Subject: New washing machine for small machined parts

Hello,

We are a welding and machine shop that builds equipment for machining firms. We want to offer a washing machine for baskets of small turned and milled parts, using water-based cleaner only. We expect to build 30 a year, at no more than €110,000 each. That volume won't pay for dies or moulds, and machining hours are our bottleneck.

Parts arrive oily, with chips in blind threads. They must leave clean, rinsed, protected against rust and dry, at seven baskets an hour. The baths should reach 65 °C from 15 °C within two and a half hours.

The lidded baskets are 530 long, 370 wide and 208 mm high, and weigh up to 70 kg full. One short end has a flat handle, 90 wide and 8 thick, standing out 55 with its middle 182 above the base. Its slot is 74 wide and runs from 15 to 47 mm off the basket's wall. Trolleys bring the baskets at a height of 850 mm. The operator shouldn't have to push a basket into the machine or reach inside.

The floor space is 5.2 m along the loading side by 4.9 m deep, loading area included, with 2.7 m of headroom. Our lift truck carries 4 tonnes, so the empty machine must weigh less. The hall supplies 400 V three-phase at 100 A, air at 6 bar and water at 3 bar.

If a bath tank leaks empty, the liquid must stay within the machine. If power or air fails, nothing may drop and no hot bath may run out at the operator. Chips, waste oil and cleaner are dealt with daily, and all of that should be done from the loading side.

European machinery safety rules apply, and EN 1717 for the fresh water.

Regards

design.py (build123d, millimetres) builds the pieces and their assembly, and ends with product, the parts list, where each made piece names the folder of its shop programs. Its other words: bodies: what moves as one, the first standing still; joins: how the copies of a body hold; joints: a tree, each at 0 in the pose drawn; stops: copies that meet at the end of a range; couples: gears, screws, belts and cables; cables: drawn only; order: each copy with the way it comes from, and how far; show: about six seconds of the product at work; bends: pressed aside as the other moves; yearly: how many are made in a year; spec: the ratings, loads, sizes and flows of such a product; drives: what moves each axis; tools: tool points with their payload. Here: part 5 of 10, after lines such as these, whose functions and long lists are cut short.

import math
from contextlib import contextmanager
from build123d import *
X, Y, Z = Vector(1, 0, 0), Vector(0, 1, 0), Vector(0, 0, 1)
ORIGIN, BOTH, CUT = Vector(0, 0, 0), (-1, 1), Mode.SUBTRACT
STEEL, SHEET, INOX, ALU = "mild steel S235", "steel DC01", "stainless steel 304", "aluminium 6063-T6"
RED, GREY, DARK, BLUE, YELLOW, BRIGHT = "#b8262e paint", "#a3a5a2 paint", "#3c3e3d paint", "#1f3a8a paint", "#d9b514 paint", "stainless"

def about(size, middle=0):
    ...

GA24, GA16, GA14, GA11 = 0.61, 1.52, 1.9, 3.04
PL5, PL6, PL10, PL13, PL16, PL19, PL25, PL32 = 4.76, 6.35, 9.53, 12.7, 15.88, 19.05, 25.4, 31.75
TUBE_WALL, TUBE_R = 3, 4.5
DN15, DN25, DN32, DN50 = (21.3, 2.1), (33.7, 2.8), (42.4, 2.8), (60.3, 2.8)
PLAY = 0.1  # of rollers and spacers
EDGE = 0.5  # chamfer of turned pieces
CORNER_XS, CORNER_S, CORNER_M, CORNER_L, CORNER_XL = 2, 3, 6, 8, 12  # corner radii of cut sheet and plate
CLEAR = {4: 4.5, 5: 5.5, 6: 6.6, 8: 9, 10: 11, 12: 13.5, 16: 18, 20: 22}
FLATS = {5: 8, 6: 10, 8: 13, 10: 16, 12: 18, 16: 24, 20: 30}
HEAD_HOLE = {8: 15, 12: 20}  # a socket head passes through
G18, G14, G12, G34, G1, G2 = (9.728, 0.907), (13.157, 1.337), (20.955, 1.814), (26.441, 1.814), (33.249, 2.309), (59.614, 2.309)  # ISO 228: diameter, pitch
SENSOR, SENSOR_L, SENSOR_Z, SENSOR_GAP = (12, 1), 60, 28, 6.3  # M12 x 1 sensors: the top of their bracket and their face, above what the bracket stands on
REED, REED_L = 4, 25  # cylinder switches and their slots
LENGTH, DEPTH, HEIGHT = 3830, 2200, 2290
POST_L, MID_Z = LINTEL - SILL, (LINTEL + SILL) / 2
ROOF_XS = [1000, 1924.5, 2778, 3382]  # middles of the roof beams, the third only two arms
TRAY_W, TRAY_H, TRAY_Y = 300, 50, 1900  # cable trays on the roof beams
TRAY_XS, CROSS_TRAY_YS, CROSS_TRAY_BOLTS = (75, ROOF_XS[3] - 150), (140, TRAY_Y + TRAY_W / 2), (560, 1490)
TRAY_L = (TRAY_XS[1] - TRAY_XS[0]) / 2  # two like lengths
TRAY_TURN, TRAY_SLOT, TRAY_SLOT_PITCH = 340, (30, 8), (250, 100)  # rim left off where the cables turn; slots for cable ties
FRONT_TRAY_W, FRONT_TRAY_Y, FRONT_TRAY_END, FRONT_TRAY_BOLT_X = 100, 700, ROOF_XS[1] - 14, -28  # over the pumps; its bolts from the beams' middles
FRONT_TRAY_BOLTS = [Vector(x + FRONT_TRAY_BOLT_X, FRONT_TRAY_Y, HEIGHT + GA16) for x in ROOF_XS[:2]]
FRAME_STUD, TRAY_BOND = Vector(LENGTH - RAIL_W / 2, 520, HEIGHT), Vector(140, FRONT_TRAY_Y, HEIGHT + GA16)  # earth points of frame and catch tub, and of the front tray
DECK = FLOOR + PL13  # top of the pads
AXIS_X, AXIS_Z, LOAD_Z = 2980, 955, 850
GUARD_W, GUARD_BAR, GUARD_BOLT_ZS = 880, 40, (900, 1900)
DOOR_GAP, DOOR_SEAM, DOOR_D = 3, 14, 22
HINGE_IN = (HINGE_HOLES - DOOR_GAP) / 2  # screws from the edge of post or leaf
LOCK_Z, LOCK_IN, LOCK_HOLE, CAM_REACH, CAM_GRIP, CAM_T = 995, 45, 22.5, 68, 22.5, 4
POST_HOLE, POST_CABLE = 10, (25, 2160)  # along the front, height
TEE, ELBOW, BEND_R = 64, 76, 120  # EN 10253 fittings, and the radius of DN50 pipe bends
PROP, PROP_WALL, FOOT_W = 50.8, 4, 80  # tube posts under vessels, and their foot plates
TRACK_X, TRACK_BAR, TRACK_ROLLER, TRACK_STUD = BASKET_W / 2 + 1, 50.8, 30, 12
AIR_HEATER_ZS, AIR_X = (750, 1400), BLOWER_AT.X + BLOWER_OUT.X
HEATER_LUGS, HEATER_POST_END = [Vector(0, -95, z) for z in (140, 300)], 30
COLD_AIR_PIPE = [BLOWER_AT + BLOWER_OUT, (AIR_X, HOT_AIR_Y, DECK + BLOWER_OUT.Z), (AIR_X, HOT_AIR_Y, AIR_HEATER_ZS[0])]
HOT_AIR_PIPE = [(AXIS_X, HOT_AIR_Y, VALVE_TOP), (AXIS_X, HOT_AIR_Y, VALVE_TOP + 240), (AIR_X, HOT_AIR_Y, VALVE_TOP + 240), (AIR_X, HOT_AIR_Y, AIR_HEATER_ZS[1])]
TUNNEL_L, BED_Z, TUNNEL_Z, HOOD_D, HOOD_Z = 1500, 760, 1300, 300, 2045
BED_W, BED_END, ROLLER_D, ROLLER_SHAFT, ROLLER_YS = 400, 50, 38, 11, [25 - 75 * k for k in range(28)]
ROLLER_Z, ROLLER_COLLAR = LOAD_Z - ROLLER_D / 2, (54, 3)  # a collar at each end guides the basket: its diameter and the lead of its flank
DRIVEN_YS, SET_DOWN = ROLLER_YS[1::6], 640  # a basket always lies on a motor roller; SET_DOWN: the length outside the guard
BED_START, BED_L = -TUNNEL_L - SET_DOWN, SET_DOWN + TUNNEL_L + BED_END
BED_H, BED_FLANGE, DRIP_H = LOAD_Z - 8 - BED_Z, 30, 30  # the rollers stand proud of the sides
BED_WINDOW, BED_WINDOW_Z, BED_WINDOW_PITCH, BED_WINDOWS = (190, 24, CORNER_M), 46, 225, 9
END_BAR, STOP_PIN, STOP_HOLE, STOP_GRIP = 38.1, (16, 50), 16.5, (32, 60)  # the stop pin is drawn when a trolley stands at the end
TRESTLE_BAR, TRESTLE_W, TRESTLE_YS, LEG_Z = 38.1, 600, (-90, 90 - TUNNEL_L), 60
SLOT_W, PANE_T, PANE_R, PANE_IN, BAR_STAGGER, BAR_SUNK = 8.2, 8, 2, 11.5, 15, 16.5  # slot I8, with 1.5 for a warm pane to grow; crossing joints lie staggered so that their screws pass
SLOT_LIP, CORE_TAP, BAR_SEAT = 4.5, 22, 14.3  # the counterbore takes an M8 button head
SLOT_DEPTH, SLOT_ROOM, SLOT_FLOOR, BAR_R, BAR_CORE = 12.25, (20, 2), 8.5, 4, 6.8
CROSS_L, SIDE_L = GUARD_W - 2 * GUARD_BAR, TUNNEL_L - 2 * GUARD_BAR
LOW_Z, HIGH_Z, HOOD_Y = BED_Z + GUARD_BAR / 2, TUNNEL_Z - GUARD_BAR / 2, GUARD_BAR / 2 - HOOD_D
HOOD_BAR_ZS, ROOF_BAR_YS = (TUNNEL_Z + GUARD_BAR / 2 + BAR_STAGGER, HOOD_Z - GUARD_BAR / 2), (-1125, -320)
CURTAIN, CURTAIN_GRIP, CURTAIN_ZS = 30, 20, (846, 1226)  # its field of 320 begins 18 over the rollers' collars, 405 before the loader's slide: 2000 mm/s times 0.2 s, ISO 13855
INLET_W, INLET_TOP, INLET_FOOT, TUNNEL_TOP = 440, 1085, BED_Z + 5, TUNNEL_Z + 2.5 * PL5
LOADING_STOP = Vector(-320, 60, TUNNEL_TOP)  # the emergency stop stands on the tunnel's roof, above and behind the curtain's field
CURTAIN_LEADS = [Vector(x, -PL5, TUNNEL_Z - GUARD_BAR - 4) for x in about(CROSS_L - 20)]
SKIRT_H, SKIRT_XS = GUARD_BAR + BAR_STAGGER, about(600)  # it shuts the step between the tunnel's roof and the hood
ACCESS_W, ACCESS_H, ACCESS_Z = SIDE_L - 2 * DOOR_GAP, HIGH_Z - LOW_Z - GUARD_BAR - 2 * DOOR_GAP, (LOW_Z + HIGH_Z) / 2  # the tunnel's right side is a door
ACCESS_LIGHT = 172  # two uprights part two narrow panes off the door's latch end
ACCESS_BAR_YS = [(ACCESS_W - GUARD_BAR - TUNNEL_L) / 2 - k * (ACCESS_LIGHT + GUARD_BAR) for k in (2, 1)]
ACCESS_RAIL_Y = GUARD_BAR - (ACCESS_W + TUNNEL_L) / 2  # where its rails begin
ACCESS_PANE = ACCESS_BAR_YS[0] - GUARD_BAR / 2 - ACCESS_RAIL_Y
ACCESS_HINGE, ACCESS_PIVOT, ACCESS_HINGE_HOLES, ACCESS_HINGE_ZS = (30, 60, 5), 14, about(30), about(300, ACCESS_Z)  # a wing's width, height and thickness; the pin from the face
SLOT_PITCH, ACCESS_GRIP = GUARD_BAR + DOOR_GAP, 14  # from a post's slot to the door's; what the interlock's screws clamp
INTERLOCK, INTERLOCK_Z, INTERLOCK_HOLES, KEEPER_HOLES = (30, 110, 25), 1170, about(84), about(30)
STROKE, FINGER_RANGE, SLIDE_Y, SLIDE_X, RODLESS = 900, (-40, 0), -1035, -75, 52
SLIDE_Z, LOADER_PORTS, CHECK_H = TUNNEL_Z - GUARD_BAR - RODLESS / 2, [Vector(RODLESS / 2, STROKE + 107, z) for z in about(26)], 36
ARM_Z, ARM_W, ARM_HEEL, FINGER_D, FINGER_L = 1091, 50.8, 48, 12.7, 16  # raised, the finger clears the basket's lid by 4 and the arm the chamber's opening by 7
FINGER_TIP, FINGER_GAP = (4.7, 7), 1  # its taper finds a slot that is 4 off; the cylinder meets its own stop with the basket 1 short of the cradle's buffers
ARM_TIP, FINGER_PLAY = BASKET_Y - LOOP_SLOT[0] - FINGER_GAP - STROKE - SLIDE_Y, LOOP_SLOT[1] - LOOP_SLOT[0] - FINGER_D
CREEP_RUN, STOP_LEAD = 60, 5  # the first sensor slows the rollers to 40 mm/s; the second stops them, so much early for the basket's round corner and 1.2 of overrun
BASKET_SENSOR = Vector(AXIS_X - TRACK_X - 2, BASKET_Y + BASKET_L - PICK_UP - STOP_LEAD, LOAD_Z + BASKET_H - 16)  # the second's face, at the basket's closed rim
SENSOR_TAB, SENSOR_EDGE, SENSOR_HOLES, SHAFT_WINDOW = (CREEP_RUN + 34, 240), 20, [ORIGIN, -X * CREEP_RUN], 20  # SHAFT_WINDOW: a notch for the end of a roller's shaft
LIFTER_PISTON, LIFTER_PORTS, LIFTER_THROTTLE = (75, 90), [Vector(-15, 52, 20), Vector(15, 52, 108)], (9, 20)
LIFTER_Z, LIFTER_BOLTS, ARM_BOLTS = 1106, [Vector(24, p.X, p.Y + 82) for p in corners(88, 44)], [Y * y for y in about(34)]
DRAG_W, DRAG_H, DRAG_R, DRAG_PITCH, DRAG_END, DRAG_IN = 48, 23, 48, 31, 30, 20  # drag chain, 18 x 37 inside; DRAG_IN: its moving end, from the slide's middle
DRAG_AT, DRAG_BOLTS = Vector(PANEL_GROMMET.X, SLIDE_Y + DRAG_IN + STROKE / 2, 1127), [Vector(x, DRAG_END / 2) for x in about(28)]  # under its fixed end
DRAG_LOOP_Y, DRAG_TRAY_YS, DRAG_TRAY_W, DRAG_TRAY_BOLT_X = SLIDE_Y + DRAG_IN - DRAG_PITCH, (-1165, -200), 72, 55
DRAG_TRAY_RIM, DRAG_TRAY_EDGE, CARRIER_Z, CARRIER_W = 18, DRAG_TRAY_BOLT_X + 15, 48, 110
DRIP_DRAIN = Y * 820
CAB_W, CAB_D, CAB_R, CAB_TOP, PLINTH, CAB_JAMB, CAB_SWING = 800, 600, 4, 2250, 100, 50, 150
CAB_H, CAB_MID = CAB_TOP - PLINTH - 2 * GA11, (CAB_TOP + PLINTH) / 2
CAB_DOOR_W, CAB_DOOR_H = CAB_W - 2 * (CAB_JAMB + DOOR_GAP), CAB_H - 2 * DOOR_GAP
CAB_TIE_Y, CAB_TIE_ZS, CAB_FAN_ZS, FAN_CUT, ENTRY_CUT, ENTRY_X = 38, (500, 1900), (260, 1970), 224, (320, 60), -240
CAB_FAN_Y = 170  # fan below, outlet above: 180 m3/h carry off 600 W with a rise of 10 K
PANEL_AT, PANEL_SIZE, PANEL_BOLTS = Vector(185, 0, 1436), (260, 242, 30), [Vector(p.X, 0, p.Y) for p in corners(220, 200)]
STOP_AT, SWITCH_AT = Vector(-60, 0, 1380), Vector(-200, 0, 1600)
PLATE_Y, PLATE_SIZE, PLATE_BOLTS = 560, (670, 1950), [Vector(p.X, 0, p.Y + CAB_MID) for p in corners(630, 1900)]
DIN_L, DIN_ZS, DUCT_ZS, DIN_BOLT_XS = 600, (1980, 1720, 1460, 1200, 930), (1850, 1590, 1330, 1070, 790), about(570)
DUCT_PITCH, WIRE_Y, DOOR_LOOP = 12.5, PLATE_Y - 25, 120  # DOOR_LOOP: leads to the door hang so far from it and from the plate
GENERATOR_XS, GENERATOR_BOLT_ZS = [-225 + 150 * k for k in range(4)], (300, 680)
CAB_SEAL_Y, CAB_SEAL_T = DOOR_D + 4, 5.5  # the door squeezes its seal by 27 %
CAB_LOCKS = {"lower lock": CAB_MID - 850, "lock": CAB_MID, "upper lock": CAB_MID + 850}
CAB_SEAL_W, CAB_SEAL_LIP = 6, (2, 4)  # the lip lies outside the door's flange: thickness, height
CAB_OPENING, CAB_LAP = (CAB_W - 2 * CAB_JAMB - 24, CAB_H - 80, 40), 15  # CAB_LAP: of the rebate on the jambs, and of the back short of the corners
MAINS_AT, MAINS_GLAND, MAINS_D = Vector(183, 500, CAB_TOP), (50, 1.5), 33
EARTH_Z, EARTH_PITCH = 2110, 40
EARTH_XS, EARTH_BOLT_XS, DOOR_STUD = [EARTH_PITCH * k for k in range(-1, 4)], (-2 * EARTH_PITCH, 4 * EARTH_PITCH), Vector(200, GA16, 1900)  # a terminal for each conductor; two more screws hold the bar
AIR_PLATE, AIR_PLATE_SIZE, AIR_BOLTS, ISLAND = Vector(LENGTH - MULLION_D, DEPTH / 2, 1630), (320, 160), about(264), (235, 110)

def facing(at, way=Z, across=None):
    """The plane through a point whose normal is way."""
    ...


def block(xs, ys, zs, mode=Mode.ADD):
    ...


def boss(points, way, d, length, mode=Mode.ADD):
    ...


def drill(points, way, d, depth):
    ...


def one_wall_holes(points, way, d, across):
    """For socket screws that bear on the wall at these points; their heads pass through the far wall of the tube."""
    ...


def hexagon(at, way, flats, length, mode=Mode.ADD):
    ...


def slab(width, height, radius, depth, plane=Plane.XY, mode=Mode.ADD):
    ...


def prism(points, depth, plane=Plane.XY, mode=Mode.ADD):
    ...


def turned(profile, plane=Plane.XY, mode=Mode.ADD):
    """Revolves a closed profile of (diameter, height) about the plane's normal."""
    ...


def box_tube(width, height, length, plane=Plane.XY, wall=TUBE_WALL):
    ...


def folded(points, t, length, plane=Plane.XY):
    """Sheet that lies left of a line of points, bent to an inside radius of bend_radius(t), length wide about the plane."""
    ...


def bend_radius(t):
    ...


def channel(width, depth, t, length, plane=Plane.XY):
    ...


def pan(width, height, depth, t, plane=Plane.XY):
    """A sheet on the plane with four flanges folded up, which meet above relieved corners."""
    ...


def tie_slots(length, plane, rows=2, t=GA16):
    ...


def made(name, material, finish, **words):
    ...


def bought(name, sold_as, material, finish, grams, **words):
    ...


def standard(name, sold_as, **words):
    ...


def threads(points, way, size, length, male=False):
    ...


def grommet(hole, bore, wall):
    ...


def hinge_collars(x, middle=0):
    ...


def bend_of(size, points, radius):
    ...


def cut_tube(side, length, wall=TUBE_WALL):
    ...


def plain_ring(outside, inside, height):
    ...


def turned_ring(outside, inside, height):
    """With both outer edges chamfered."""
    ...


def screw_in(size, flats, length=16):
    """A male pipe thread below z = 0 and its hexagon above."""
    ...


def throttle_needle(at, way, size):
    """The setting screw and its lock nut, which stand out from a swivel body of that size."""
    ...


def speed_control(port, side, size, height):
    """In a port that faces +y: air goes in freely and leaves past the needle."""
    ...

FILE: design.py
@made("Heater post", INOX, BRIGHT)
def make_heater_post():
    zs = [AIR_HEATER_ZS[0] + lug.Z - DECK - PL10 for lug in HEATER_LUGS]
    with BuildPart() as post:
        box_tube(PROP, PROP, zs[1] + HEATER_POST_END)
        one_wall_holes([(0, PROP / 2, z) for z in zs], -Y, 8, PROP)
    return post.part


@made("Cold air pipe", INOX, BRIGHT)
def make_cold_air_pipe():
    return bend_of(DN50, COLD_AIR_PIPE, BEND_R)


@made("Hot air pipe", INOX, BRIGHT)
def make_hot_air_pipe():
    return bend_of(DN50, HOT_AIR_PIPE, BEND_R)


# ---------------------------------------------------------------- conveyor

@made("Conveyor side", INOX, BRIGHT)
def make_conveyor_side():
    """A low rail over a row of windows carries the rollers; its wide foot and the drip tray close the guard from below."""
    end, foot = BED_L / 2, (CROSS_L - BED_W) / 2 - DOOR_GAP
    with BuildPart() as side:
        folded([(0, BED_H), (0, 0), (foot, 0)], GA11, BED_L, Plane.XZ)
        for ys in ((end - BED_END - DOOR_GAP, end), (-end, SET_DOWN - end)):  # it passes through the loading panel and the tunnel's front
            block((BED_FLANGE, foot), ys, (0, GA11), CUT)
        with BuildSketch(Plane.YZ):
            with Locations(*[(y - BED_START - end, ROLLER_Z - BED_Z) for y in ROLLER_YS]):
                RegularPolygon((ROLLER_SHAFT + 0.3) / 2, 6, major_radius=False)
            with Locations((0, BED_WINDOW_Z)), GridLocations(BED_WINDOW_PITCH, 0, BED_WINDOWS, 1):
                RectangleRounded(*BED_WINDOW)
        extrude(amount=GA11, mode=CUT)
    return side.part


@made("Left conveyor side", INOX, BRIGHT)
def make_left_conveyor_side():
    with BuildPart() as side:
        mirror(make_conveyor_side(), Plane.YZ)
    return side.part


ROLLER = "stainless conveyor roller 38 x 1.5 with two guide collars for frames 400 apart, sealed bearings, sprung hexagon shaft 11"
MOTOR_ROLLER = "stainless motor roller 38 with PU sleeve and two guide collars for frames 400 apart, hexagon shaft 11, gear motor 24 V 20 W with its speed control inside, 0.03 to 0.23 m/s"


@bought("Conveyor roller shaft", ROLLER, INOX, BRIGHT, 340)
def make_conveyor_roller_shaft():
    with BuildPart() as shaft:
        hexagon(-X * (BED_W / 2 + ROLLER_SHAFT), X, ROLLER_SHAFT, BED_W + 2 * ROLLER_SHAFT)
        for side in BOTH:
            boss([X * side * (BED_W / 2 - 0.2)], -X * side, 18, 1.7)  # bearing collars
    return shaft.part


@bought("Motor roller shaft", MOTOR_ROLLER, INOX, BRIGHT, 850)
def make_motor_roller_shaft():
    with BuildPart() as shaft:
        add(make_conveyor_roller_shaft())
        boss([ORIGIN], X, ROLLER_D - 8, 170)  # gear motor
    return shaft.part


@bought("Motor roller", MOTOR_ROLLER, INOX, "grey plastic", 800)
@bought("Conveyor roller", ROLLER, INOX, BRIGHT, 740)
def make_conveyor_roller():
    with BuildPart() as roller:
        half = BED_W / 2 - 2
        end = [(ROLLER_D, TRACK_X), (ROLLER_COLLAR[0], TRACK_X + ROLLER_COLLAR[1]), (ROLLER_COLLAR[0], half - 5), (30, half), (12.9, half)]
        turned([(d, -x) for d, x in end[::-1]] + end, Plane.YZ)
        drill([X * (20 - half)], X, ROLLER_D - 3, 2 * half - 40)
    return roller.part


@made("Conveyor end bar", INOX, BRIGHT)
def make_conveyor_end_bar():
    with BuildPart() as bar:
        box_tube(END_BAR, END_BAR, BED_W, facing((-BED_W / 2, 0, -END_BAR / 2), X))
        drill([ORIGIN], -Z, STOP_HOLE, END_BAR)
    return bar.part


@bought("Stop pin", "stainless socket pin 16 x 50 with a rubber-covered grip", INOX, "black rubber", 200)
def make_stop_pin():
    (d, length), (grip, height) = STOP_PIN, STOP_GRIP
    with BuildPart() as pin:
        turned([(0, -length), (d - 4, -length), (d, 3 - length), (d, 0), (grip, 0), (grip, height - 4), (grip - 8, height), (0, height)])
    return pin.part


@made("Sensor tab", INOX, BRIGHT, threads=threads(SENSOR_HOLES, Z, SENSOR, GA11))
def make_sensor_tab():
    with BuildPart() as tab:
        slab(*SENSOR_TAB, CORNER_M, GA11, facing((-CREEP_RUN / 2, SENSOR_TAB[1] / 2 - SENSOR_EDGE)))
        drill(SENSOR_HOLES, Z, SENSOR[0], GA11)  # M12 x 1
        shaft = max(y for y in ROLLER_YS if y < BASKET_SENSOR.Y) - BASKET_SENSOR.Y
        slab(SHAFT_WINDOW, 2 * SHAFT_WINDOW, CORNER_S, GA11, facing((shaft, SENSOR_TAB[1] - SENSOR_EDGE)), CUT)
    return tab.part


@made("Trestle beam", INOX, BRIGHT)
def make_trestle_beam():
    with BuildPart() as beam:
        box_tube(TRESTLE_BAR, TRESTLE_BAR, GUARD_W, facing((-GUARD_W / 2, 0, -TRESTLE_BAR / 2), X))
        one_wall_holes([X * x for x in about(GUARD_W - GUARD_BAR)], -Z, 8, TRESTLE_BAR)
    return beam.part


@made("Trestle leg", INOX, BRIGHT)
def make_trestle_leg():
    return cut_tube(TRESTLE_BAR, BED_Z - TRESTLE_BAR - LEG_Z)


@made("Leg end", INOX, BRIGHT)
def make_leg_end():
    with BuildPart() as end:
        slab(TRESTLE_BAR, TRESTLE_BAR, TUBE_R, -PL10)
        drill([ORIGIN], -Z, 12, PL10)  # M12
    return end.part


@bought("Levelling foot", "levelling foot M12 x 70, base 60, with counter nut", INOX, BRIGHT, 160, threads=threads([Z * 25], Z, 12, 70, True))
def make_levelling_foot():
    with BuildPart() as foot:
        turned([(0, 0), (60, 0), (60, 6), (20, 17), (12, 17), (12, 95), (0, 95)])
        hexagon(Z * 17, Z, 17, 8)
        hexagon(Z * (LEG_Z - PL10), -Z, FLATS[12], 6)  # its counter nut
    return foot.part


@made("Drip tray", INOX, BRIGHT)
def make_drip_tray():
    with BuildPart() as tray:
        pan(BED_W, BED_L, DRIP_H, GA16)  # the floor of the bed; its corners are welded shut
        drill([DRIP_DRAIN], Z, G1[0], GA16)
    return tray.part


# ---------------------------------------------------------------- loading guard

def guard_profile():
    """Extrusion 40 x 40, slot I8."""
    half, lip, floor = GUARD_BAR / 2, GUARD_BAR / 2 - SLOT_LIP, GUARD_BAR / 2 - SLOT_DEPTH
    slot = [(half + 1, SLOT_W / 2), (lip, SLOT_W / 2), (lip, SLOT_ROOM[0] / 2), (lip - SLOT_ROOM[1], SLOT_ROOM[0] / 2), (floor, SLOT_FLOOR / 2)]
    with BuildSketch() as profile:
        RectangleRounded(GUARD_BAR, GUARD_BAR, BAR_R)
        with PolarLocations(0, 4):
            Polygon(*slot, *[(x, -y) for x, y in slot[::-1]], align=None, mode=CUT)
        Circle(BAR_CORE / 2, mode=CUT)
    return profile.sketch


def guard_bar(length, ends=(), sunk=(), through=()):
    """Along z: cores tapped M8 at ends; sunk are (z, side of y); through holes run along x."""
    half = GUARD_BAR / 2
    with BuildPart() as bar:
        extrude(guard_profile(), length)
        for end in ends:
            drill([Z * end * (length - CORE_TAP)], Z, 8, CORE_TAP)
        for z, side in sunk:
            turned([(0, 0), (BAR_SEAT, 0), (BAR_SEAT, -BAR_SUNK), (CLEAR[8], -BAR_SUNK), (CLEAR[8], -GUARD_BAR), (0, -GUARD_BAR)], facing((0, side * half, z), Y * side), CUT)
        for z in through:
            drill([(-half, 0, z)], X, CLEAR[8], GUARD_BAR)
    return bar.part


@bought("Slot nut", "slot nut M8 for groove I8, with spring ball", STEEL, "zinc steel", 10, threads=threads([Z * (1 - SLOT_LIP)], -Z, 8, 7.3))
def make_slot_nut():  # the bar's face is z = 0
    half = [(3.95, 1), (3.95, 0), (6.9, 0), (6.9, -3), (5.2, -6.3)]
    with BuildPart() as nut:
        prism([(x, z - SLOT_LIP) for x, z in half + [(-x, z) for x, z in half[::-1]]], 23, Plane.XZ.offset(-11.5))
        drill([ORIGIN], -Z, 8, GUARD_BAR / 2)
    return nut.part


@made("Guard wall post", ALU, "aluminium")
def make_guard_wall_post():
    return guard_bar(HOOD_Z - BED_Z, sunk=[(z - BED_Z, 1) for z in (LOW_Z, HIGH_Z, HOOD_BAR_ZS[1] - BAR_STAGGER)])


@made("Guard end post", ALU, "aluminium")
def make_guard_end_post():
    return guard_bar(TUNNEL_Z - BED_Z, sunk=[(z - BED_Z, -1) for z in (LOW_Z, HIGH_Z)])


@made("Guard rail", ALU, "aluminium")
def make_guard_rail():
    return guard_bar(SIDE_L, (0, 1), [(-HOOD_Y - GUARD_BAR, -1)], [-y - GUARD_BAR for y in ROOF_BAR_YS])


@made("Hood post", ALU, "aluminium")
def make_hood_post():
    return guard_bar(HOOD_Z - TUNNEL_Z, (0,), [(HOOD_BAR_ZS[1] - BAR_STAGGER - TUNNEL_Z, -1)], [z - TUNNEL_Z for z in HOOD_BAR_ZS])


@made("Hood side bar", ALU, "aluminium")
def make_hood_side_bar():
    return guard_bar(HOOD_D - 2 * GUARD_BAR, (0, 1))


@made("Guard cross bar", ALU, "aluminium")
def make_guard_cross_bar():
    return guard_bar(CROSS_L, (0, 1), [(CROSS_L / 2 + SLIDE_X, 1)])


def pane(width, height):
    """For a clear opening of that size."""
    with BuildPart() as glazing:
        slab(width + 2 * PANE_IN, height + 2 * PANE_IN, PANE_R, PANE_T, Plane.XY.offset(-PANE_T / 2))
    return glazing.part


@made("Tunnel side pane", "PC", "clear")
def make_tunnel_side_pane():
    return pane(SIDE_L, HIGH_Z - LOW_Z - GUARD_BAR)


@made("Tunnel roof pane", "PC", "clear")
def make_tunnel_roof_pane():
    return pane(CROSS_L, ROOF_BAR_YS[1] - ROOF_BAR_YS[0] - GUARD_BAR)


@made("Hood side pane", "PC", "clear")
def make_hood_side_pane():
    return pane(HOOD_D - 2 * GUARD_BAR, HOOD_BAR_ZS[1] - BAR_STAGGER - HIGH_Z - GUARD_BAR)

@made("Hood front pane", "PC", "clear")
def make_hood_front_pane():
    return pane(CROSS_L, HOOD_BAR_ZS[1] - HOOD_BAR_ZS[0] - GUARD_BAR)


@made("Hood skirt", "aluminium 5052-H32", "aluminium")
def make_hood_skirt():
    with BuildPart() as skirt:
        slab(CROSS_L, SKIRT_H, CORNER_XS, PL5, facing(Z * SKIRT_H / 2, -Y))
        drill([(x, 0, HOOD_BAR_ZS[0] - TUNNEL_Z) for x in SKIRT_XS], -Y, CLEAR[8], PL5)
    return skirt.part


@made("Access door stile", ALU, "aluminium")
def make_access_door_stile():
    return guard_bar(ACCESS_H, sunk=[(z, 1) for z in about(ACCESS_H - GUARD_BAR, ACCESS_H / 2)])


@made("Access door rail", ALU, "aluminium")
def make_access_door_rail():
    return guard_bar(ACCESS_W - 2 * GUARD_BAR, (0, 1), [(y - ACCESS_RAIL_Y, 1) for y in ACCESS_BAR_YS])


@made("Tunnel upright", ALU, "aluminium")
def make_tunnel_upright():
    return guard_bar(ACCESS_H - 2 * GUARD_BAR, (0, 1))


@made("Access door pane", "PC", "clear")
def make_access_door_pane():
    return pane(ACCESS_PANE, ACCESS_H - 2 * GUARD_BAR)


@made("Narrow door pane", "PC", "clear")
def make_narrow_door_pane():
    return pane(ACCESS_LIGHT, ACCESS_H - 2 * GUARD_BAR)


def profile_hinge_wing(side, knuckles):
    """One wing on the face y = 0, with its holes over a slot."""
    width, height, t = ACCESS_HINGE
    slab(width, height, CORNER_S, t, facing(X * side * (8 + width / 2), -Y))
    for zs in knuckles:
        boss([(0, -ACCESS_PIVOT, zs[0])], Z, 14, zs[1] - zs[0])
        block((0, side * 12), (-ACCESS_PIVOT, -0.5), zs)
    drill([(side * SLOT_PITCH / 2, 0, z) for z in ACCESS_HINGE_HOLES], -Y, CLEAR[8], t)


PROFILE_HINGE = "hinge 76 x 60 for 40 profiles with slot 8, 180 degrees, 750 N"


@bought("Access hinge post wing", PROFILE_HINGE, "zinc", "black paint", 110)
def make_access_hinge_post_wing():
    half = ACCESS_HINGE[1] / 2
    with BuildPart() as wing:
        profile_hinge_wing(-1, [(-half, -half / 2), (half / 2, half)])
        boss([(0, -ACCESS_PIVOT, -half / 2)], Z, 8, half)  # pin
    return wing.part


@bought("Access hinge door wing", PROFILE_HINGE, "zinc", "black paint", 90)
def make_access_hinge_door_wing():
    half = ACCESS_HINGE[1] / 2
    with BuildPart() as wing:
        profile_hinge_wing(1, [about(half - 2 * PLAY)])
        drill([(0, -ACCESS_PIVOT, -half / 2)], Z, 8 + PLAY, half)
    return wing.part


def sunk_for_m8(ys, height):
    drill([Y * y for y in ys], Z, CLEAR[8], ACCESS_GRIP)
    drill([(0, y, ACCESS_GRIP) for y in ys], Z, HEAD_HOLE[8], height)


@bought("Interlock switch", "coded safety gate switch 24 V, with 500 N locking magnet and 30 N permanent catch", "PBT-GF30", "#d9b514 plastic", 420)
def make_interlock_switch():
    width, height, depth = INTERLOCK
    with BuildPart() as switch:
        slab(width, height, CORNER_S, depth)
        sunk_for_m8(INTERLOCK_HOLES, depth)
    return switch.part


@bought("Interlock keeper", "coded armature plate with foot and pull knob, for a magnetic gate lock", STEEL, "zinc steel", 500)
def make_interlock_keeper():  # it shuts against the switch
    width, _, depth = INTERLOCK
    with BuildPart() as keeper:
        slab(width, 56, CORNER_S, depth)
        slab(width + SLOT_PITCH, 56, CORNER_S, 6, facing((SLOT_PITCH / 2, 0, depth)))
        turned([(0, 0), (14, 0), (14, 20), (32, 26), (32, 32), (26, 36), (0, 36)], facing((width, 0, depth + 6)))  # knob
        sunk_for_m8(KEEPER_HOLES, depth)
    return keeper.part


@made("Tunnel front", "aluminium 5052-H32", "aluminium")
def make_tunnel_front():
    with BuildPart() as sheet:
        folded([(TUNNEL_L + ROOF_BAR_YS[0] - GUARD_BAR / 4, TUNNEL_TOP), (-PL5, TUNNEL_TOP), (-PL5, INLET_FOOT)], PL5, GUARD_W, Plane.YZ)
        slab(INLET_W, 2 * (INLET_TOP - BED_Z), CORNER_XL, PL5, facing(Z * BED_Z, -Y), CUT)
        drill([(x, 0, z) for x in about(GUARD_W - GUARD_BAR) for z in CURTAIN_ZS], -Y, CLEAR[8], PL5)
        drill(CURTAIN_LEADS, Y, POST_HOLE, PL5)
        drill([LOADING_STOP], -Z, LOCK_HOLE, PL5)
    return sheet.part


@bought("Lead grommet", "push-in grommet for a 10 hole and 5 cable", "rubber EPDM", "black rubber", 1)
def make_lead_grommet():
    return grommet(POST_HOLE, 5, PL5)


@bought("Light curtain", "safety light curtain 24 V, 320 high, 14 mm resolution, one of a pair", ALU, YELLOW, 450)
def make_light_curtain():
    with BuildPart() as stick:
        slab(CURTAIN, CURTAIN, 4, CURTAIN_ZS[1] - CURTAIN_ZS[0] + CURTAIN, facing((0, -CURTAIN / 2, -CURTAIN / 2)))
        drill([Z * (z - CURTAIN_ZS[0]) for z in CURTAIN_ZS], -Y, CLEAR[8], CURTAIN)
        drill([(0, -CURTAIN_GRIP, z - CURTAIN_ZS[0]) for z in CURTAIN_ZS], -Y, 14, CURTAIN)
    return stick.part


# ---------------------------------------------------------------- loader

LOADER, LIFTER = "guided rodless air cylinder 32 x 900 with end cushions, 483 N at 6 bar, ball guide for 160 N m in pitch and yaw", "twin-rod guided air cylinder 25 x 40 with end lock and a meter-out flow control in each port, 227 N at 6 bar"
LOADER_BOLTS = [Vector(0, y - SLIDE_Y, RODLESS / 2) for y in ROOF_BAR_YS]
SLIDE_BOLTS = [Vector(-24 - SLIDE_X, p.Y, p.Z + LIFTER_Z - SLIDE_Z) for p in LIFTER_BOLTS]


@bought("Loader cylinder", LOADER, ALU, "grey steel", 5200, threads=threads(LOADER_BOLTS, -Z, 8, 13) + threads(LOADER_PORTS, -X, G18, 7))
def make_loader_cylinder():
    with BuildPart() as barrel:
        slab(RODLESS, RODLESS, 4, STROKE + 250, facing(-Y * 125, Y))
        drill([(0, -90, -4)], Y, 32, STROKE + 180)
        block((0, RODLESS), (-60, STROKE + 60), about(8.1, -4), CUT)
        drill(LOADER_BOLTS, -Z, 8, 13)
        drill(LOADER_PORTS, -X, G18[0], 7)  # G1/8
        block((-RODLESS / 2, REED - RODLESS / 2), (-125, STROKE + 125), about(REED, -4), CUT)  # switch slot
    return barrel.part


@bought("Loader check valve", "piloted non-return air fitting with meter-out flow control G1/8, swivel push-in 8, pilot 4", ALU, "aluminium", 28, threads=threads([ORIGIN], -Z, G18, 6, True))
def make_loader_check_valve():
    """One in each port: their needles set 250 mm/s (85 l/min of free air), and when their pilot air drops."""
    with BuildPart() as valve:
        screw_in(G18, 14, 6)
        turned([(0, 12), (15, 12), (15, CHECK_H - 8), (13, CHECK_H - 6), (13, CHECK_H), (0, CHECK_H)])
        boss([(0, -10, CHECK_H / 2)], Y, 9, 20)  # pilot ports
        throttle_needle(Z * (CHECK_H - 15), -X, 15)
        drill([-Z * 6], Z, 4, CHECK_H + 6)
    return valve.part


@bought("Loader slide", LOADER, ALU, "aluminium", 1200, threads=threads(SLIDE_BOLTS, -X, 6, 14))
def make_loader_slide():
    with BuildPart() as slide:
        boss([(0, -90, -4)], Y, 31.9, 180)
        block((0, RODLESS / 2 + 1), about(110), about(8, -4))
        block((RODLESS / 2 + 0.1, -24 - SLIDE_X), about(160), (-80, 22))
        drill(SLIDE_BOLTS, -X, 6, 14)
    return slide.part


@bought("Finger cylinder", LIFTER, ALU, "aluminium", 1100)
def make_finger_cylinder():
    with BuildPart() as body:
        slab(48, 104, 4, 120)
        drill([Y * y for y in about(62)], Z, 14.1, 120)
        turned([(0, 0), (12.1, 0), *[(d, LIFTER_PISTON[0] + FINGER_RANGE[0]) for d in (12.1, 25)], (25, LIFTER_PISTON[1]), (0, LIFTER_PISTON[1])], mode=CUT)
        drill(LIFTER_BOLTS, -X, CLEAR[6], 48)
        for port in LIFTER_PORTS:  # set to 100 mm/s
            speed_control(port, (X * port.X).normalized(), *LIFTER_THROTTLE)
        for x in about(16):
            block(about(REED, x), (52 - REED, 52), (0, 120), CUT)  # switch slots
    return body.part


YOKE = Z * (ARM_Z - LIFTER_Z)


@bought("Finger yoke", LIFTER, INOX, "chrome", 650, threads=threads([YOKE + p for p in ARM_BOLTS], Z, 8, 12))
def make_finger_yoke():
    with BuildPart() as yoke:
        slab(40, 96, 4, 12, facing(YOKE))
        boss([YOKE + Y * y for y in about(62)], Z, 14, 135)
        turned([(0, YOKE.Z), (12, YOKE.Z), (12, LIFTER_PISTON[0]), (24.9, LIFTER_PISTON[0]), (24.9, LIFTER_PISTON[1]), (0, LIFTER_PISTON[1])])
        drill([YOKE + p for p in ARM_BOLTS], Z, 8, 12)
    return yoke.part


@made("Loader arm", INOX, BRIGHT)
def make_loader_arm():
    with BuildPart() as arm:
        block(about(ARM_W), (-ARM_HEEL, ARM_TIP), (-PL13, 0))
        drill(ARM_BOLTS, -Z, CLEAR[8], PL13)
    return arm.part


@made("Loader finger", INOX, BRIGHT)
def make_loader_finger():
    with BuildPart() as finger:
        turned([(0, 0), (FINGER_D - 2 * EDGE, 0), (FINGER_D, EDGE), (FINGER_D, FINGER_L - FINGER_TIP[1]), (FINGER_TIP[0], FINGER_L), (0, FINGER_L)])
    return finger.part


@made("Drag chain tray", INOX, BRIGHT)
def make_drag_chain_tray():
    half, top, middle = DRAG_TRAY_W / 2, TUNNEL_Z - GUARD_BAR - DRAG_AT.Z - GA14, sum(DRAG_TRAY_YS) / 2 - DRAG_AT.Y
    with BuildPart() as tray:
        folded([(-half, DRAG_TRAY_RIM), (-half, -GA14), (half, -GA14), (half, top), (DRAG_TRAY_EDGE, top)], GA14, DRAG_TRAY_YS[1] - DRAG_TRAY_YS[0], Plane.XZ.offset(-middle))
        drill([(DRAG_TRAY_BOLT_X, y - DRAG_AT.Y, top) for y in ROOF_BAR_YS], Z, CLEAR[8], GA14)
        drill(DRAG_BOLTS, -Z, 4, GA14)  # M4
    return tray.part


@bought("Drag chain", "drag chain 18 x 37 inside, R 48, travel 900", "PA6-GF30", "black plastic", 270)
def make_drag_chain():
    loop, moving_end = Vector(DRAG_LOOP_Y - DRAG_AT.Y, DRAG_H / 2 + DRAG_R), SLIDE_Y + DRAG_IN - DRAG_AT.Y + DRAG_END
    links = [loop.X + DRAG_PITCH * (k + 0.5) for k in range(int(-loop.X / DRAG_PITCH))]
    with BuildPart() as chain:
        for high, wide, mode in ((DRAG_H, DRAG_W, Mode.ADD), (18, 37, CUT)):
            with BuildSketch(Plane.YZ):
                for radius, how in ((DRAG_R + high / 2, Mode.ADD), (DRAG_R - high / 2, CUT)):
                    with Locations(loop):
                        Circle(radius, mode=how)
                        Rectangle(DRAG_END - loop.X, 2 * radius, align=(Align.MIN, Align.CENTER), mode=how)
            extrude(amount=wide / 2, both=True, mode=mode)
        block(about(DRAG_W), (moving_end, DRAG_END), (loop.Y, 2 * loop.Y), CUT)
        with Locations(*[(0, y, loop.Y) for y in links]):
            Box(37, 0.55 * DRAG_PITCH, 2 * loop.Y, mode=CUT)  # windows between the cross bars
        for side in BOTH:
            drill([(side * DRAG_W / 2, y, DRAG_H / 2) for y in links], -X * side, 10, 0.8)  # the links' pins
        block(about(37), (0, DRAG_END), (2.5, DRAG_H), CUT)
        drill(DRAG_BOLTS, Z, CLEAR[4], 2.5)
    return chain.part


@made("Drag chain carrier", INOX, BRIGHT)
def make_drag_chain_carrier():
    side, under, x = LIFTER_BOLTS[0].X, DRAG_AT.Z + DRAG_H + 2 * DRAG_R + 1 - LIFTER_Z, DRAG_AT.X - AXIS_X
    with BuildPart() as carrier:
        folded([(side + GA11, CARRIER_Z), (side + GA11, under), (x + DRAG_W / 2, under)], GA11, CARRIER_W, Plane.XZ)
        drill(LIFTER_BOLTS, X, CLEAR[6], GA11)
        drill([p + Vector(x, DRAG_IN, under) for p in DRAG_BOLTS], Z, CLEAR[4], GA11)
    return carrier.part


# ---------------------------------------------------------------- control cabinet and services

@made("Cabinet plinth", SHEET, DARK)
def make_cabinet_plinth():
    with BuildPart() as plinth:
        pan(CAB_W, CAB_D, PLINTH, GA11, facing(Z * PLINTH, -Z))
    return plinth.part


@made("Cabinet floor", SHEET, GREY)
def make_cabinet_floor():
    with BuildPart() as floor:
        slab(CAB_W, CAB_D, CAB_R, GA11)
    return floor.part


@made("Cabinet roof", SHEET, GREY)
def make_cabinet_roof():
    with BuildPart() as roof:
        add(make_cabinet_floor())
        slab(*ENTRY_CUT, 0, GA11, facing(X * ENTRY_X, Z, Y), CUT)
        drill([(MAINS_AT.X, MAINS_AT.Y - CAB_D / 2, 0)], Z, MAINS_GLAND[0] + 0.5, GA11)
    return roof.part


def cabinet_side(inward):
    """Outer face at x = 0, with a door jamb in front and a flange for the back."""
    line = [(CAB_JAMB, CAB_D), (0, CAB_D), (0, 0), (CAB_JAMB, 0), (CAB_JAMB, CAB_SEAL_Y)]
    folded([(inward * x, y) for x, y in line[::inward]], GA16, CAB_H, Plane.XY.offset(CAB_MID))


@made("Cabinet left side", SHEET, GREY)
def make_cabinet_left_side():
    with BuildPart() as side:
        cabinet_side(1)
        drill([(0, CAB_TIE_Y, z) for z in CAB_TIE_ZS], X, CLEAR[8], GA16)
    return side.part


@made("Cabinet right side", SHEET, GREY)
def make_cabinet_right_side():
    with BuildPart() as side:
        cabinet_side(-1)
        hinge_collars(HINGE_IN - CAB_JAMB, MID_Z)
        for z in CAB_FAN_ZS:
            slab(FAN_CUT, FAN_CUT, 0, GA16, facing((0, CAB_FAN_Y, z), -X), CUT)
    return side.part


@made("Cabinet back", SHEET, GREY)
def make_cabinet_back():
    with BuildPart() as back:
        slab(CAB_W - 2 * CAB_LAP, CAB_H, CORNER_XS, GA14, facing(ORIGIN, Y))
    return back.part


@made("Cabinet rebate", SHEET, GREY)
def make_cabinet_rebate():
    with BuildPart() as frame:
        slab(CAB_W - 2 * (CAB_JAMB - CAB_LAP), CAB_H, CORNER_XS, GA11, facing(ORIGIN, Y))
        slab(*CAB_OPENING, GA11, facing(ORIGIN, Y), CUT)
    return frame.part


@bought("Cabinet seal", "cellular EPDM edge profile 6 x 9.5 for 1.5 sheet", "foam", "black rubber", 90)
def make_cabinet_seal():  # it sits on the edge of the door's flanges
    lip, height = CAB_SEAL_LIP
    with BuildPart() as seal:
        for outside, wide, depth, mode in ((lip, CAB_SEAL_W, height + CAB_SEAL_T, Mode.ADD), (0, GA16, height, CUT)):
            with BuildSketch(facing(Y * (DOOR_D - height), Y)):
                Rectangle(CAB_DOOR_W + 2 * outside, CAB_DOOR_H + 2 * outside)
                offset(amount=-wide, kind=Kind.INTERSECTION, mode=CUT)
            extrude(amount=depth, mode=mode)
    return seal.part


@bought("Cabinet cam", "cranked cam for quarter-turn locks, square 8", STEEL, "zinc steel", 42)
def make_cabinet_cam():
    grip = CAB_SEAL_Y + GA11 + 0.1
    line = [(10, -CAM_GRIP), (-14, -CAM_GRIP), (-24, -grip), (-CAM_REACH, -grip)]
    with BuildPart() as cam:
        prism(line + [(x, z - CAM_T) for x, z in line[::-1]], 19, Plane.XZ.offset(-9.5))
        block(about(8.1), about(8.1), (-CAM_GRIP - CAM_T, 0), CUT)
    return cam.part


@made("Cabinet door", SHEET, GREY)
def make_cabinet_door():
    with BuildPart() as door:
        pan(CAB_DOOR_W, CAB_DOOR_H, DOOR_D, GA16, facing(Z * (CAB_MID - MID_Z), Y))
        hinge_collars(CAB_DOOR_W / 2 - HINGE_IN)
        drill([Vector(p) - Z * MID_Z for p in (*[(LOCK_IN - CAB_DOOR_W / 2, 0, z) for z in CAB_LOCKS.values()], STOP_AT, SWITCH_AT, PANEL_AT)], Y, LOCK_HOLE, GA16)  # 22 holes
        drill([PANEL_AT + p - Z * MID_Z for p in PANEL_BOLTS], Y, CLEAR[6], GA16)
    return door.part


@made("Plate stud", STEEL, GREY)
def make_plate_stud():
    return turned_ring(PL19, 8, CAB_D - PLATE_Y - GA11)  # M8


@made("Mounting plate", "galvanised steel DX51D", "zinc steel")
def make_mounting_plate():
    with BuildPart() as plate:
        slab(*PLATE_SIZE, 5, GA11, facing(Z * CAB_MID, Y))
        drill(PLATE_BOLTS, Y, CLEAR[8], GA11)
        drill([(x, 0, z) for x in DIN_BOLT_XS for z in DIN_ZS + DUCT_ZS] + [(x, 0, z) for x in GENERATOR_XS for z in GENERATOR_BOLT_ZS], Y, 6, GA11)  # M6
        drill([(x, 0, EARTH_Z) for x in EARTH_BOLT_XS], Y, 6, GA11)  # M6
    return plate.part


@made("Earth bar", "copper", "copper")
def make_earth_bar():
    with BuildPart() as bar:
        block((EARTH_BOLT_XS[0] - PL13, EARTH_BOLT_XS[1] + PL13), about(PL19), (0, PL13))
        drill([X * x for x in EARTH_BOLT_XS], Z, CLEAR[6], PL13)
        drill([X * x for x in EARTH_XS[:-1]], Z, 6, PL13)  # M6
        drill([X * EARTH_XS[-1]], Z, 8, PL13)  # M8, the supply's protective conductor
    return bar.part


@bought("Mains gland", "cable gland M50x1.5, cable 27 to 35 mm, IP68", "PA6 V0", "grey plastic", 110, threads=threads([ORIGIN], -Z, MAINS_GLAND, 14, True))
def make_mains_gland():
    with BuildPart() as gland:
        screw_in(MAINS_GLAND, 60, 14)
        turned([(0, 12), (56, 12), (56, 38), (42, 48), (0, 48)])
        hexagon(Z * 18, Z, 60, 16)
        drill([-Z * 14], Z, MAINS_D, 62)
    return gland.part


@bought("Gland nut", "gland lock nut M50x1.5", "PA6 V0", "grey plastic", 12, threads=threads([ORIGIN], Z, MAINS_GLAND, 8))
def make_gland_nut():
    with BuildPart() as nut:
        hexagon(ORIGIN, Z, 60, 8)
        drill([ORIGIN], Z, MAINS_GLAND[0], 8)
    return nut.part


@bought("Device rail", "top hat rail EN 60715 35 x 7.5 x 600", "galvanised steel DX51D", "zinc steel", 210)
def make_device_rail():
    with BuildPart() as rail:
        half = [(13.5, 0), (13.5, 6.5), (17.5, 6.5), (17.5, 7.5), (12.5, 7.5), (12.5, 1)]
        prism(half + [(-y, z) for y, z in half[::-1]], DIN_L, Plane.YZ.offset(-DIN_L / 2))
        drill([X * x for x in DIN_BOLT_XS], Z, CLEAR[6], 1)
    return rail.part


@bought("Wiring duct", "slotted wiring duct 60 square, 600 long", "PVC", "grey plastic", 240)
def make_wiring_duct():
    with BuildPart() as duct:
        channel(60, 60, 2, DIN_L, Plane.YZ)
        with Locations(Z * 36), GridLocations(DUCT_PITCH, 0, 47, 1):
            Box(6, 62, 48, mode=CUT)
        drill([X * x for x in DIN_BOLT_XS], Z, CLEAR[6], 2)
    return duct.part


# Switchgear: what it is sold as, width, height, depth, terminals in a row, grams
DEVICES = {
    "Terminal row": ("row of 80 double-deck rail terminals 2.5 mm2 with earth terminals", 417.5, 60, 48, 80, 1200),
    "Mains terminals": ("mains supply terminal block 400 V, five poles 35 mm2", 80, 60, 58, 5, 380),
    "Breaker": ("circuit breaker 3-pole C16 400 V", 53.4, 85, 68, 3, 360),
    "Small breaker": ("circuit breaker 1-pole C6 230 V", 17.8, 85, 68, 1, 120),
    "Contactor": ("contactor 3-pole 25 A, coil 24 V DC", 45, 85, 97, 4, 530),
    "Motor starter": ("direct starter 400 V to 3 kW: motor protection switch and contactor, coil 24 V DC", 45, 167, 97, 3, 800),
    "Inverter": ("frequency inverter 1.5 kW 400 V with PI control, on a rail adapter", 72, 143, 138, 6, 1200),
    "Power supply": ("rail power supply 400 V to 24 V 20 A", 70, 125, 115, 4, 1200),
    "DC breaker": ("electronic circuit breaker 24 V DC, eight channels: seven of 2 A, one of 6 A", 42, 100, 115, 8, 220),
    "Controller": ("PLC with 64 in, 56 out, 8 analogue inputs and 2 analogue outputs, 24 V", 250, 100, 75, 44, 1100),
    "Safety relay": ("two-channel safety relay 24 V DC", 22.5, 100, 115, 4, 190),
}
# Levers that stand out of a device's front, and windows (negative) that are sunk into it: width, height, depth
DEVICE_FRONTS = {"Breaker": (46, 8, 9), "Small breaker": (12, 8, 9), "Contactor": (14, 10, -3), "Motor starter": (9, 30, 10),
                 "Inverter": (46, 24, -2), "DC breaker": (24, 44, -1), "Controller": (220, 10, -1), "Safety relay": (6, 24, -1)}
DEVICE_ROWS = [["Terminal row", "Mains terminals"], ["Breaker"] * 10, ["Contactor"] * 10 + ["Small breaker"],
               ["Inverter", "Power supply", "DC breaker", "Controller", "Safety relay", "Safety relay"], ["Motor starter"] * 7 + ["Inverter"]]
for device, (sold, *_, mass) in DEVICES.items():
    bought(device, sold, "PA6 V0", "#c4c6c4 plastic", mass)


def make_rail_device(name):
    width, height, depth, poles = DEVICES[name][1:5]
    nose, pitch = max(45, height - 40), width / poles
    with BuildPart() as case:
        block(about(width), about(height), (2, 0.7 * depth + 7.5))
        block(about(width), about(nose), (2, depth + 7.5))
        with Locations(Z * (0.7 * depth + 7.5)), GridLocations(pitch, (height + nose) / 2, poles, 2):
            Box(0.6 * pitch, 5, 8, mode=CUT)  # openings of the terminal clamps
        if name in DEVICE_FRONTS:
            wide, high, proud = DEVICE_FRONTS[name]
            slab(wide, high, 0, proud, Plane.XY.offset(depth + 7.5), Mode.ADD if proud > 0 else CUT)
        block(about(width), about(34), (2, 7.5), CUT)  # latches behind the rail's flanges
        block(about(width), about(35.1), (6.5, 7.5), CUT)
    return case.part


@bought("Ultrasonic generator", "ultrasonic generator 25 kHz 230 V 1500 W", ALU, "aluminium", 5500)
def make_ultrasonic_generator():
    span = GENERATOR_BOLT_ZS[1] - GENERATOR_BOLT_ZS[0]
    with BuildPart() as case:
        block(about(130), (-2, 0), (-12, span + 12))
        block(about(130), (-280, 0), (20, span - 20))
        block(about(70), (-280, -278), about(36, span - 70), CUT)  # display
        with Locations(facing((0, -280, span / 3), -Y)), GridLocations(0, 16, 1, 9):
            Box(96, 6, 6, mode=CUT)  # cooling slots
        drill([ORIGIN, Z * span], -Y, CLEAR[6], 2)
    return case.part


@bought("Operator panel", "operator panel 7 inch in a surface housing, 24 V", "PC-ABS", "#b4b6b4 plastic", 1600, threads=threads(PANEL_BOLTS, -Y, 6, 12))
def make_operator_panel():
    with BuildPart() as panel:
        slab(*PANEL_SIZE[:2], 6, PANEL_SIZE[2], facing(ORIGIN, -Y))
        slab(156, 90, 2, -2, facing((0, -PANEL_SIZE[2], 35), -Y), CUT)
        drill(PANEL_BOLTS, -Y, 6, 12)
    return panel.part


@bought("Emergency stop", "one-piece emergency stop button M22, head 40, two NC contacts", "PA6 V0", "red plastic", 60, threads=threads([ORIGIN], -Z, (22, 1.5), 14, True))
def make_emergency_stop():
    with BuildPart() as button:
        turned([(0, -36), (20, -36), (20, -14), (22, -14), (22, 0), (30, 0), (30, 10), (22, 10), (22, 18), (40, 18), (40, 27), (30, 32), (0, 33)])
    return button.part


@bought("Stop ground", "yellow backing disc 60 for a 22 hole", "PVC", "#e3c80f plastic", 3)
def make_stop_ground():
    return plain_ring(60, LOCK_HOLE, 1)


@bought("Main switch", "door-mounted isolator 3-pole 125 A 400 V", "PA6 V0", "black plastic", 600, threads=threads([ORIGIN], Z, (22, 1.5), 12, True))
def make_main_switch():
    with BuildPart() as switch:
        slab(90, 100, 4, -85)
        boss([ORIGIN], Z, 22, 12)
    return switch.part


@bought("Main switch handle", "padlockable isolator handle for a 22 hole", "PA6 V0", "red plastic", 90, threads=threads([ORIGIN], Z, (22, 1.5), 12))
def make_main_switch_handle():
    with BuildPart() as handle:
        slab(66, 66, 6, 8)
        boss([ORIGIN], Z, 56, 18)
        slab(14, 62, 5, 36)
        drill([ORIGIN], Z, 22, 12)
    return handle.part


def snap_frame(cut, wall, depth):
    """A bezel on z = 0 whose body snaps into a cut-out."""
    slab(cut[0] + 24, cut[1] + 24, 4, 8)
    slab(cut[0] - 0.2, cut[1] - 0.2, 0, -depth)
    block(about(30), about(cut[1] + 1), (-wall - 3, -wall))


def louvred_filter(depth):
    with BuildPart() as case:
        snap_frame((FAN_CUT, FAN_CUT), GA16, depth)
        for k in range(-6, 7):
            block(about(FAN_CUT - 14), about(7, 15 * k), (-depth, 8), CUT)
    return case.part


@bought("Cabinet fan", "snap-in filter fan for a 224 cut-out, 230 V 40 W, 230 m3/h", "ABS V0", "grey plastic", 2200)
def make_cabinet_fan():
    return louvred_filter(107)


@bought("Cabinet outlet", "snap-in louvred filter grille for a 224 cut-out", "ABS V0", "grey plastic", 550)
def make_cabinet_outlet():
    return louvred_filter(25)


@bought("Cable entry", "snap-in cable entry frame 300 x 60 with strain relief grommets", "PA6 V0", "black plastic", 220)
def make_cable_entry():
    with BuildPart() as frame:
        snap_frame(ENTRY_CUT, GA11, 10)
        slab(ENTRY_CUT[0] - 20, 28, 8, 20, Plane.XY.offset(-10), CUT)
    return frame.part


@made("Cable tray", "galvanised steel DX51D", "zinc steel")
def make_cable_tray():
    with BuildPart() as tray:
        channel(TRAY_W, TRAY_H, GA16, TRAY_L, Plane.YZ.offset(TRAY_L / 2))
        drill([X * ((x - TRAY_XS[0]) % TRAY_L) for x in ROOF_XS[:3]], Z, CLEAR[6], GA16)
        tie_slots(TRAY_L, facing(X * TRAY_L / 2))
    return tray.part


@made("Front tray", "galvanised steel DX51D", "zinc steel")
def make_front_tray():
    length, middle = FRONT_TRAY_END - TRAY_XS[0], (FRONT_TRAY_END + TRAY_XS[0]) / 2
    with BuildPart() as tray:
        channel(FRONT_TRAY_W, TRAY_H, GA16, length, Plane.YZ.offset(middle))
        drill([X * p.X for p in FRONT_TRAY_BOLTS], Z, CLEAR[6], GA16)
        drill([X * TRAY_BOND.X], Z, CLEAR[6], GA16)
        tie_slots(length, facing(X * middle), rows=1)
        block(about(2 * FRONT_TRAY_W, FRONT_TRAY_END), about(2 * (GA16 + bend_radius(GA16)), FRONT_TRAY_W / 2), (0, TRAY_H), CUT)  # the cables come in here
    return tray.part


@made("Cross tray", "galvanised steel DX51D", "zinc steel")
def make_cross_tray():
    with BuildPart() as tray:
        channel(TRAY_W, TRAY_H, GA16, CROSS_TRAY_YS[1] - CROSS_TRAY_YS[0], Plane.XZ.offset(-sum(CROSS_TRAY_YS) / 2))
        drill([Y * y for y in CROSS_TRAY_BOLTS], Z, CLEAR[6], GA16)
        tie_slots(CROSS_TRAY_YS[1] - CROSS_TRAY_YS[0], facing(Y * sum(CROSS_TRAY_YS) / 2, Z, Y))
        for side, y in zip((1, -1), CROSS_TRAY_YS):
            block(about(2 * (GA16 + bend_radius(GA16)), side * TRAY_W / 2), about(2 * TRAY_TURN, y), (0, TRAY_H), CUT)
    return tray.part


@made("Air plate", STEEL, GREY)
def make_air_plate():
    with BuildPart() as plate:
        slab(*AIR_PLATE_SIZE, CORNER_L, GA11)
        drill([X * x for x in AIR_BOLTS], Z, 6, GA11)  # M6
    return plate.part


def air_unit_foot():
    slab(290, 50, 4, 3)
    drill([X * x for x in AIR_BOLTS], Z, CLEAR[6], 3)


@bought("Air service unit", "air service unit G1/2: lockable dump valve, filter-regulator, soft start 24 V", ALU, "aluminium", 1900, threads=threads([(-80, 0, 38)], X, G12, 15))
def make_air_service_unit():
    with BuildPart() as service:
        air_unit_foot()
        slab(160, 62, 4, 70)
        boss([(0, -85, 38)], Y, 48, 220)
        boss([Z * 70], Z, 42, 22)
        drill([(-80, 0, 38)], X, G12[0], 15)  # G1/2 port
        drill([(-80, 0, 38)], X, 12, 160)
    return service.part


@bought("Valve island", "valve island with 22 valves in two separately switched zones, 24 V", ALU, "#70757a plastic", 3000)
def make_valve_island():
    with BuildPart() as island:
        air_unit_foot()
        slab(*ISLAND, 3, 30)
        with GridLocations(10.5, 0, 22, 1):
            Box(10, 96, 62, align=(Align.CENTER, Align.CENTER, Align.MIN))
    return island.part


# ---------------------------------------------------------------- placing: each call is one step of the assembly

PLACES, BODIES, BENCHES = {}, {"frame": []}, [[]]
JOINS, JOINTS, STOPS, DRIVES = [], [], [], []


def on(point, way=Z, across=None):
    return facing(point, way, across).location


def point_of(place, point=ORIGIN):
    return (place * Pos(Vector(point))).position


def way_of(place, way=Z):
    return Vector(*[round(v, 6) + 0.0 for v in point_of(place, way) - place.position])


def place(name, places, body=None):
    """Adds copies of a piece and gives their names."""
    known = PLACES.setdefault(name, [])
    places = places if isinstance(places, list) else [places]
    names = [f"{name}-{len(known) + k + 1}" for k in range(len(places))]
    known += places
    if body:
        BODIES.setdefault(body, []).extend(names)
    return names


def put(names, *moves, **words):
    """A step of the order; the moves lead from the place outward."""
    way = {"path": list(moves)} if len(moves) > 1 else {"from": moves[0].normalized(), "travel": round(moves[0].length, 1)} if moves else {}
    BENCHES[-1].append({"put": names, **way, **words})
    return names


def onward(*moves, steps=(-1,)):
    """Leads the way of the last steps further out, to where it is free of the machine."""
    for step in [BENCHES[-1][k] for k in steps]:
        step["path"] = (step.get("path") or [step.pop("from") * step.pop("travel")]) + list(moves)


def one_by_one(steps=1):
    """The copies of the last steps go in singly."""
    BENCHES[-1][-steps:] = [{**step, "put": [copy]} for step in BENCHES[-1][-steps:] for copy in step["put"]]

def join(kind, these, those):
    """Joins in pairs, or each of several to a single one."""
    count = max(len(these), len(those))
    JOINS.extend([these[k * len(these) // count], those[k * len(those) // count], kind] for k in range(count))


def fit(name, places, *moves, body=None, **joins):
    """Places copies, puts them in, and joins them: weld=[copies], clamp=[copies] and so on."""
    names = put(place(name, places, body), *moves)
    for kind, others in joins.items():
        join(kind, names, others)
    return names


def insert(name, places, travel, body=None, **joins):
    """The same for copies that each come in along their own z."""
    names, steps = place(name, places, body), {}
    for copy, at in zip(names, places):
        steps.setdefault(tuple(way_of(at)), []).append(copy)
    for way, copies_of_step in steps.items():
        put(copies_of_step, Vector(way) * travel)
    for kind, others in joins.items():
        join(kind, names, others)
    return names


def screws(kind, d, length, places, body=None):
    norm = {"Hex bolt": "ISO4017", "Cap screw": "ISO4762", "Sunk screw": "ISO10642", "Button screw": "ISO7380"}[kind]
    standard(f"{kind} M{d}x{length}", f"{norm} M{d}x{length}", finish=BRIGHT)
    return insert(f"{kind} M{d}x{length}", places, length + 2, body)


def nut_of(d):
    standard(f"Nut M{d}", f"ISO4032 M{d}", finish=BRIGHT)
    return f"Nut M{d}"


def nuts(d, bolt_places, grip, body=None):
    """Nuts on bolts that pass through grip."""
    return insert(nut_of(d), [at * on(-Z * grip, -Z) for at in bolt_places], 2 * d, body)


def bolted(d, length, grip, places, kind="Hex bolt", body=None):
    screws(kind, d, length, places, body)
    nuts(d, places, grip, body)


@contextmanager
def group(name, *moves):
    """What is fitted within is built aside and then put in as one."""
    BENCHES.append([])
    yield
    steps = BENCHES.pop()
    BENCHES[-1].append({"group": name, "steps": steps})
    put(["@" + name], *moves)


def joint(name, kind, at, axis, parent="frame", **words):
    """A joint that moves the body of the same name."""
    JOINTS.append({"name": name, "type": kind, "on": parent, "moves": name, "at": at, "axis": axis, **words})


def drive(name, by, rated, peak, speed, brake=False):
    DRIVES.append({"joint": name, "by": by, "rated": rated, "peak": peak, "speed": speed, "brake": brake})


def stop(name, at, moving, fixed):
    STOPS.append({"joint": name, "at": at, "between": [moving, fixed]})


def unit(fixed, moving, at, body, *moves, parent=None):
    """A bought unit, put in as one: its fixed part and the part that moves with body."""
    return put(place(fixed, at, parent) + place(moving, at, body), *moves)


def copies(name, piece):
    return [at * piece for at in PLACES[name]]


# Each wall as seen from outside: x to the right, y inward
FRONT, RIGHT = Pos(0, 0, 0), Pos(LENGTH, 0, 0) * Rot(0, 0, 90)
